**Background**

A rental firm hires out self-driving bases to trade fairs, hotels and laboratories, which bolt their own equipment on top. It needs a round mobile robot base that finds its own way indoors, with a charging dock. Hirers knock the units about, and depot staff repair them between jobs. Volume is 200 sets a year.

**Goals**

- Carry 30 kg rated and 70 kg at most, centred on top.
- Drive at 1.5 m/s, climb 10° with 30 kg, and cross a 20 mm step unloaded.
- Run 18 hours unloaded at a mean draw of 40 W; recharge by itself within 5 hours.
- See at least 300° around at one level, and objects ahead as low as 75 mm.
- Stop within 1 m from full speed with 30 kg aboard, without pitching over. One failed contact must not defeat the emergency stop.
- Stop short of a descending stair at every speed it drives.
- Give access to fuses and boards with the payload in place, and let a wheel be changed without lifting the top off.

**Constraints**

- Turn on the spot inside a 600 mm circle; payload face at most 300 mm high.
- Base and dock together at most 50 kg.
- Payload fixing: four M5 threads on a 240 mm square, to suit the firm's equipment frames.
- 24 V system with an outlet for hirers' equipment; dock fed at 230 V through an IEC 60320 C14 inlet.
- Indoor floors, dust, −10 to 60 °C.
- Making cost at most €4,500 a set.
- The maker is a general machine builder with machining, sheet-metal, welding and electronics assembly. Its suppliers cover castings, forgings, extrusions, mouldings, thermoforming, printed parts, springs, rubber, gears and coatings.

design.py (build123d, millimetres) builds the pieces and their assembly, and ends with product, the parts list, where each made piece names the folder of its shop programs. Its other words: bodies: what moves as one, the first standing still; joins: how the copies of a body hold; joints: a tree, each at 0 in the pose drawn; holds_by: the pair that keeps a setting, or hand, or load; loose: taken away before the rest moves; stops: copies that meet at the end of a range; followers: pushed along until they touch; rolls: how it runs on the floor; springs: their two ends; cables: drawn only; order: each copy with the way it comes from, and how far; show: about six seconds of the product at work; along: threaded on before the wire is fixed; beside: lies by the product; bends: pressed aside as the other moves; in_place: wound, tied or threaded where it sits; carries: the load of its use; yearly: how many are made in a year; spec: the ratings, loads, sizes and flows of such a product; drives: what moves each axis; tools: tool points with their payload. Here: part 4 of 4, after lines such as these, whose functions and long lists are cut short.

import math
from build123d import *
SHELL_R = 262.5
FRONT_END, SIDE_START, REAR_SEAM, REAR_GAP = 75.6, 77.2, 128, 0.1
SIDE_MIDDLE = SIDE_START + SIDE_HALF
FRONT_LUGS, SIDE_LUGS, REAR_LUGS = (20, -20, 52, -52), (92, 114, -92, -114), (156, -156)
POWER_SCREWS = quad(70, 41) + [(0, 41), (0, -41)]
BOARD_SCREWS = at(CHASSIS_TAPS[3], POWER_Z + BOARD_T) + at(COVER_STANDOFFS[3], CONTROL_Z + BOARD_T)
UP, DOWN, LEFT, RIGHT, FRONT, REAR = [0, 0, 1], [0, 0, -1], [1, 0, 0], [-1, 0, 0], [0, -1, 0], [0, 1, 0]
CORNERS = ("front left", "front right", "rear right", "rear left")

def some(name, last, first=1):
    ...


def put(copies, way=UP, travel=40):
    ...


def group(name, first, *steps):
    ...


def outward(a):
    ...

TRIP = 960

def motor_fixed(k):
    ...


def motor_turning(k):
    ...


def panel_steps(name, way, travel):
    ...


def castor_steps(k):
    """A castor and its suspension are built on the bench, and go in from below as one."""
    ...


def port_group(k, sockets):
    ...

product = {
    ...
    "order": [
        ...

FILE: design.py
        # the motors go in from below, and their leads go up through the bushings with the plugs on
        *[put(motor_fixed(k) + motor_turning(k), DOWN, 140) for k in (0, 1)], put(some("Axle cap", 2), DOWN), put(some("Cap screw", 8), DOWN), {"put": some("Cable tie", 2), "in_place": "tied"},
        *[step for k in range(4) for step in castor_steps(k)], put(some("Housing screw", 12)),
        put("Battery-1", UP, 190), group("cover", "Battery cover-1", put(some("Computer standoff", 4) + some("Controller standoff", 4), DOWN), put("Battery pad-1", DOWN)), put("@cover", UP, 120), put(some("Cover screw", 4)),
        put(["Computer-1", "Servo driver-1"], UP, 120), put(some("Driver standoff", 4)), put("Brake board-1", UP, 90), put(some("Unit screw", 8)),
        put(some("Board standoff", len(POWER_SCREWS))), put(["Power board-1", "Controller board-1"], UP, 120), put(some("Board screw", len(BOARD_SCREWS))),
        group("contacts", "Contact block-1", put(some("Contact strip", 2), REAR), put(some("Contact sleeve", 4), FRONT), put(some("Ring terminal", 2) + some("Contact washer", 2), FRONT), put(some("Contact screw", 4), FRONT)),
        put("@contacts", REAR), put(some("Block screw", 2)),
        port_group(0, ["Power button-1", "Outlet socket-1", "Charge socket-1"]), put("@left ports", outward(REAR_SEAM), 50),
        port_group(1, ["Ethernet socket-1", *some("USB socket", 2)]), put("@right ports", outward(-REAR_SEAM), 50), put(some("Port screw", 4)),
        *panel_steps("Left", outward(SIDE_MIDDLE), 60), *panel_steps("Right", outward(-SIDE_MIDDLE), 60), put(some("Lug screw", len(SIDE_LUGS))),
        group("upper lidar", "Lidar bracket-1", put(["Lidar base-1", "Lidar head-1"]), put(some("Upper lidar screw", 3), DOWN)),
        group("pedestal", "Pedestal-1", put(["Emergency stop body-1", "Emergency stop button-1"]), put("Panel nut-7", DOWN), put("Emergency stop contacts-1", DOWN)),
        group("deck", "Deck-1", put("@upper lidar", DOWN), put(some("Hanger screw", 4), DOWN), put("@pedestal"), put(some("Pedestal screw", 4), DOWN)),
        put("@deck", UP, 60), put(["Nose screw-1", *some("Deck screw", 6)]), put(some("Deck cap", 2) + some("Slot post", 2)),
        put("Top plate-1"), put(some("Post screw", 2) + some("Top screw", 4), UP, 60),
        *panel_steps("Rear", REAR, 120), {"put": some("Service screw", 6, 5), "path": [[0, 0, -57], [0, 60, 0]]},  # in between the shell's edge and the trailing castors
        *panel_steps("Front", FRONT, 220), put(some("Service screw", 4), DOWN, 80),
        group("dock cover", "Dock cover-1", put("Dock earth stud-2", RIGHT), put("Dock earth lock washer-2", LEFT), put("Ring terminal-6", LEFT), put("Dock earth nut-2", LEFT),
              put("Dock mains inlet-1", LEFT), put(some("Dock inlet screw", 2), LEFT), put(some("Dock inlet nut", 2), RIGHT)),
        group("dock front", "Dock front-1", put(some("Dock threaded insert", 3), LEFT), put(some("Dock threaded insert", 6, 4), RIGHT), put(some("Dock electrode spring", 2), FRONT), put(some("Dock electrode", 2), FRONT, 60), put(some("Dock electrode washer", 2), REAR),
              put(some("Ring terminal", 4, 3), REAR), put(some("Dock electrode screw", 2), REAR)),
        group("dock", "Dock chassis-1", put(some("Dock clinch nut", 8)), put("Dock earth stud-1", DOWN), put(some("Dock foot", 4), DOWN), put(some("Dock foot screw", 4), DOWN), put(["Dock charger-1", "Dock control unit-1"], FRONT), put(some("Dock back screw", 6), REAR),
              put("Dock earth lock washer-1"), put("Ring terminal-5"), put("Dock earth nut-1"), put("@dock cover", FRONT, 140), put(some("Dock hem screw", 4), DOWN),
              put("@dock front", FRONT, 60), put(some("Dock side screw", 3), LEFT), put(some("Dock side screw", 6, 4), RIGHT)),
        put("@dock", REAR),
    ],
    "show": [
        {"move": {"upper lidar": 360, "lower lidar": 360}, "seconds": 0.6, "steady": True},
        {"move": {"roll": 400, "dock": 400, "upper lidar": 1080, "lower lidar": 1080}, "seconds": 1.2},
        {"move": {"roll": 560, "dock": 560, "front left suspension": 6, "front right suspension": 6, "upper lidar": 1440, "lower lidar": 1440}, "seconds": 0.5, "steady": True},
        {"move": {"roll": 720, "dock": 720, "front left suspension": 0, "front right suspension": 0, "left suspension": 14, "right suspension": 14, "upper lidar": 1800, "lower lidar": 1800}, "seconds": 0.5, "steady": True},
        {"move": {"roll": 880, "dock": 880, "left suspension": 0, "right suspension": 0, "rear left suspension": 6, "rear right suspension": 6, "upper lidar": 2160, "lower lidar": 2160}, "seconds": 0.5, "steady": True},
        {"move": {"roll": TRIP, "dock": TRIP, "rear left suspension": 0, "rear right suspension": 0, "upper lidar": 2520, "lower lidar": 2520}, "seconds": 0.5},
        {"move": {"roll": 880, "dock": 880, **{f"{corner} swivel": 180 for corner in CORNERS}, "upper lidar": 2880, "lower lidar": 2880}, "seconds": 0.8},
        {"move": {"roll": 0, "dock": 0, "upper lidar": 3960, "lower lidar": 3960}, "seconds": 1.8},
    ],
    "spec": {"grams": 45000, "size": [2 * SHELL_R, None, None], "volts": 24, "watts": 40, "run_hours": 18, "celsius": [-10, 60], "use": "indoor vehicle"},
}
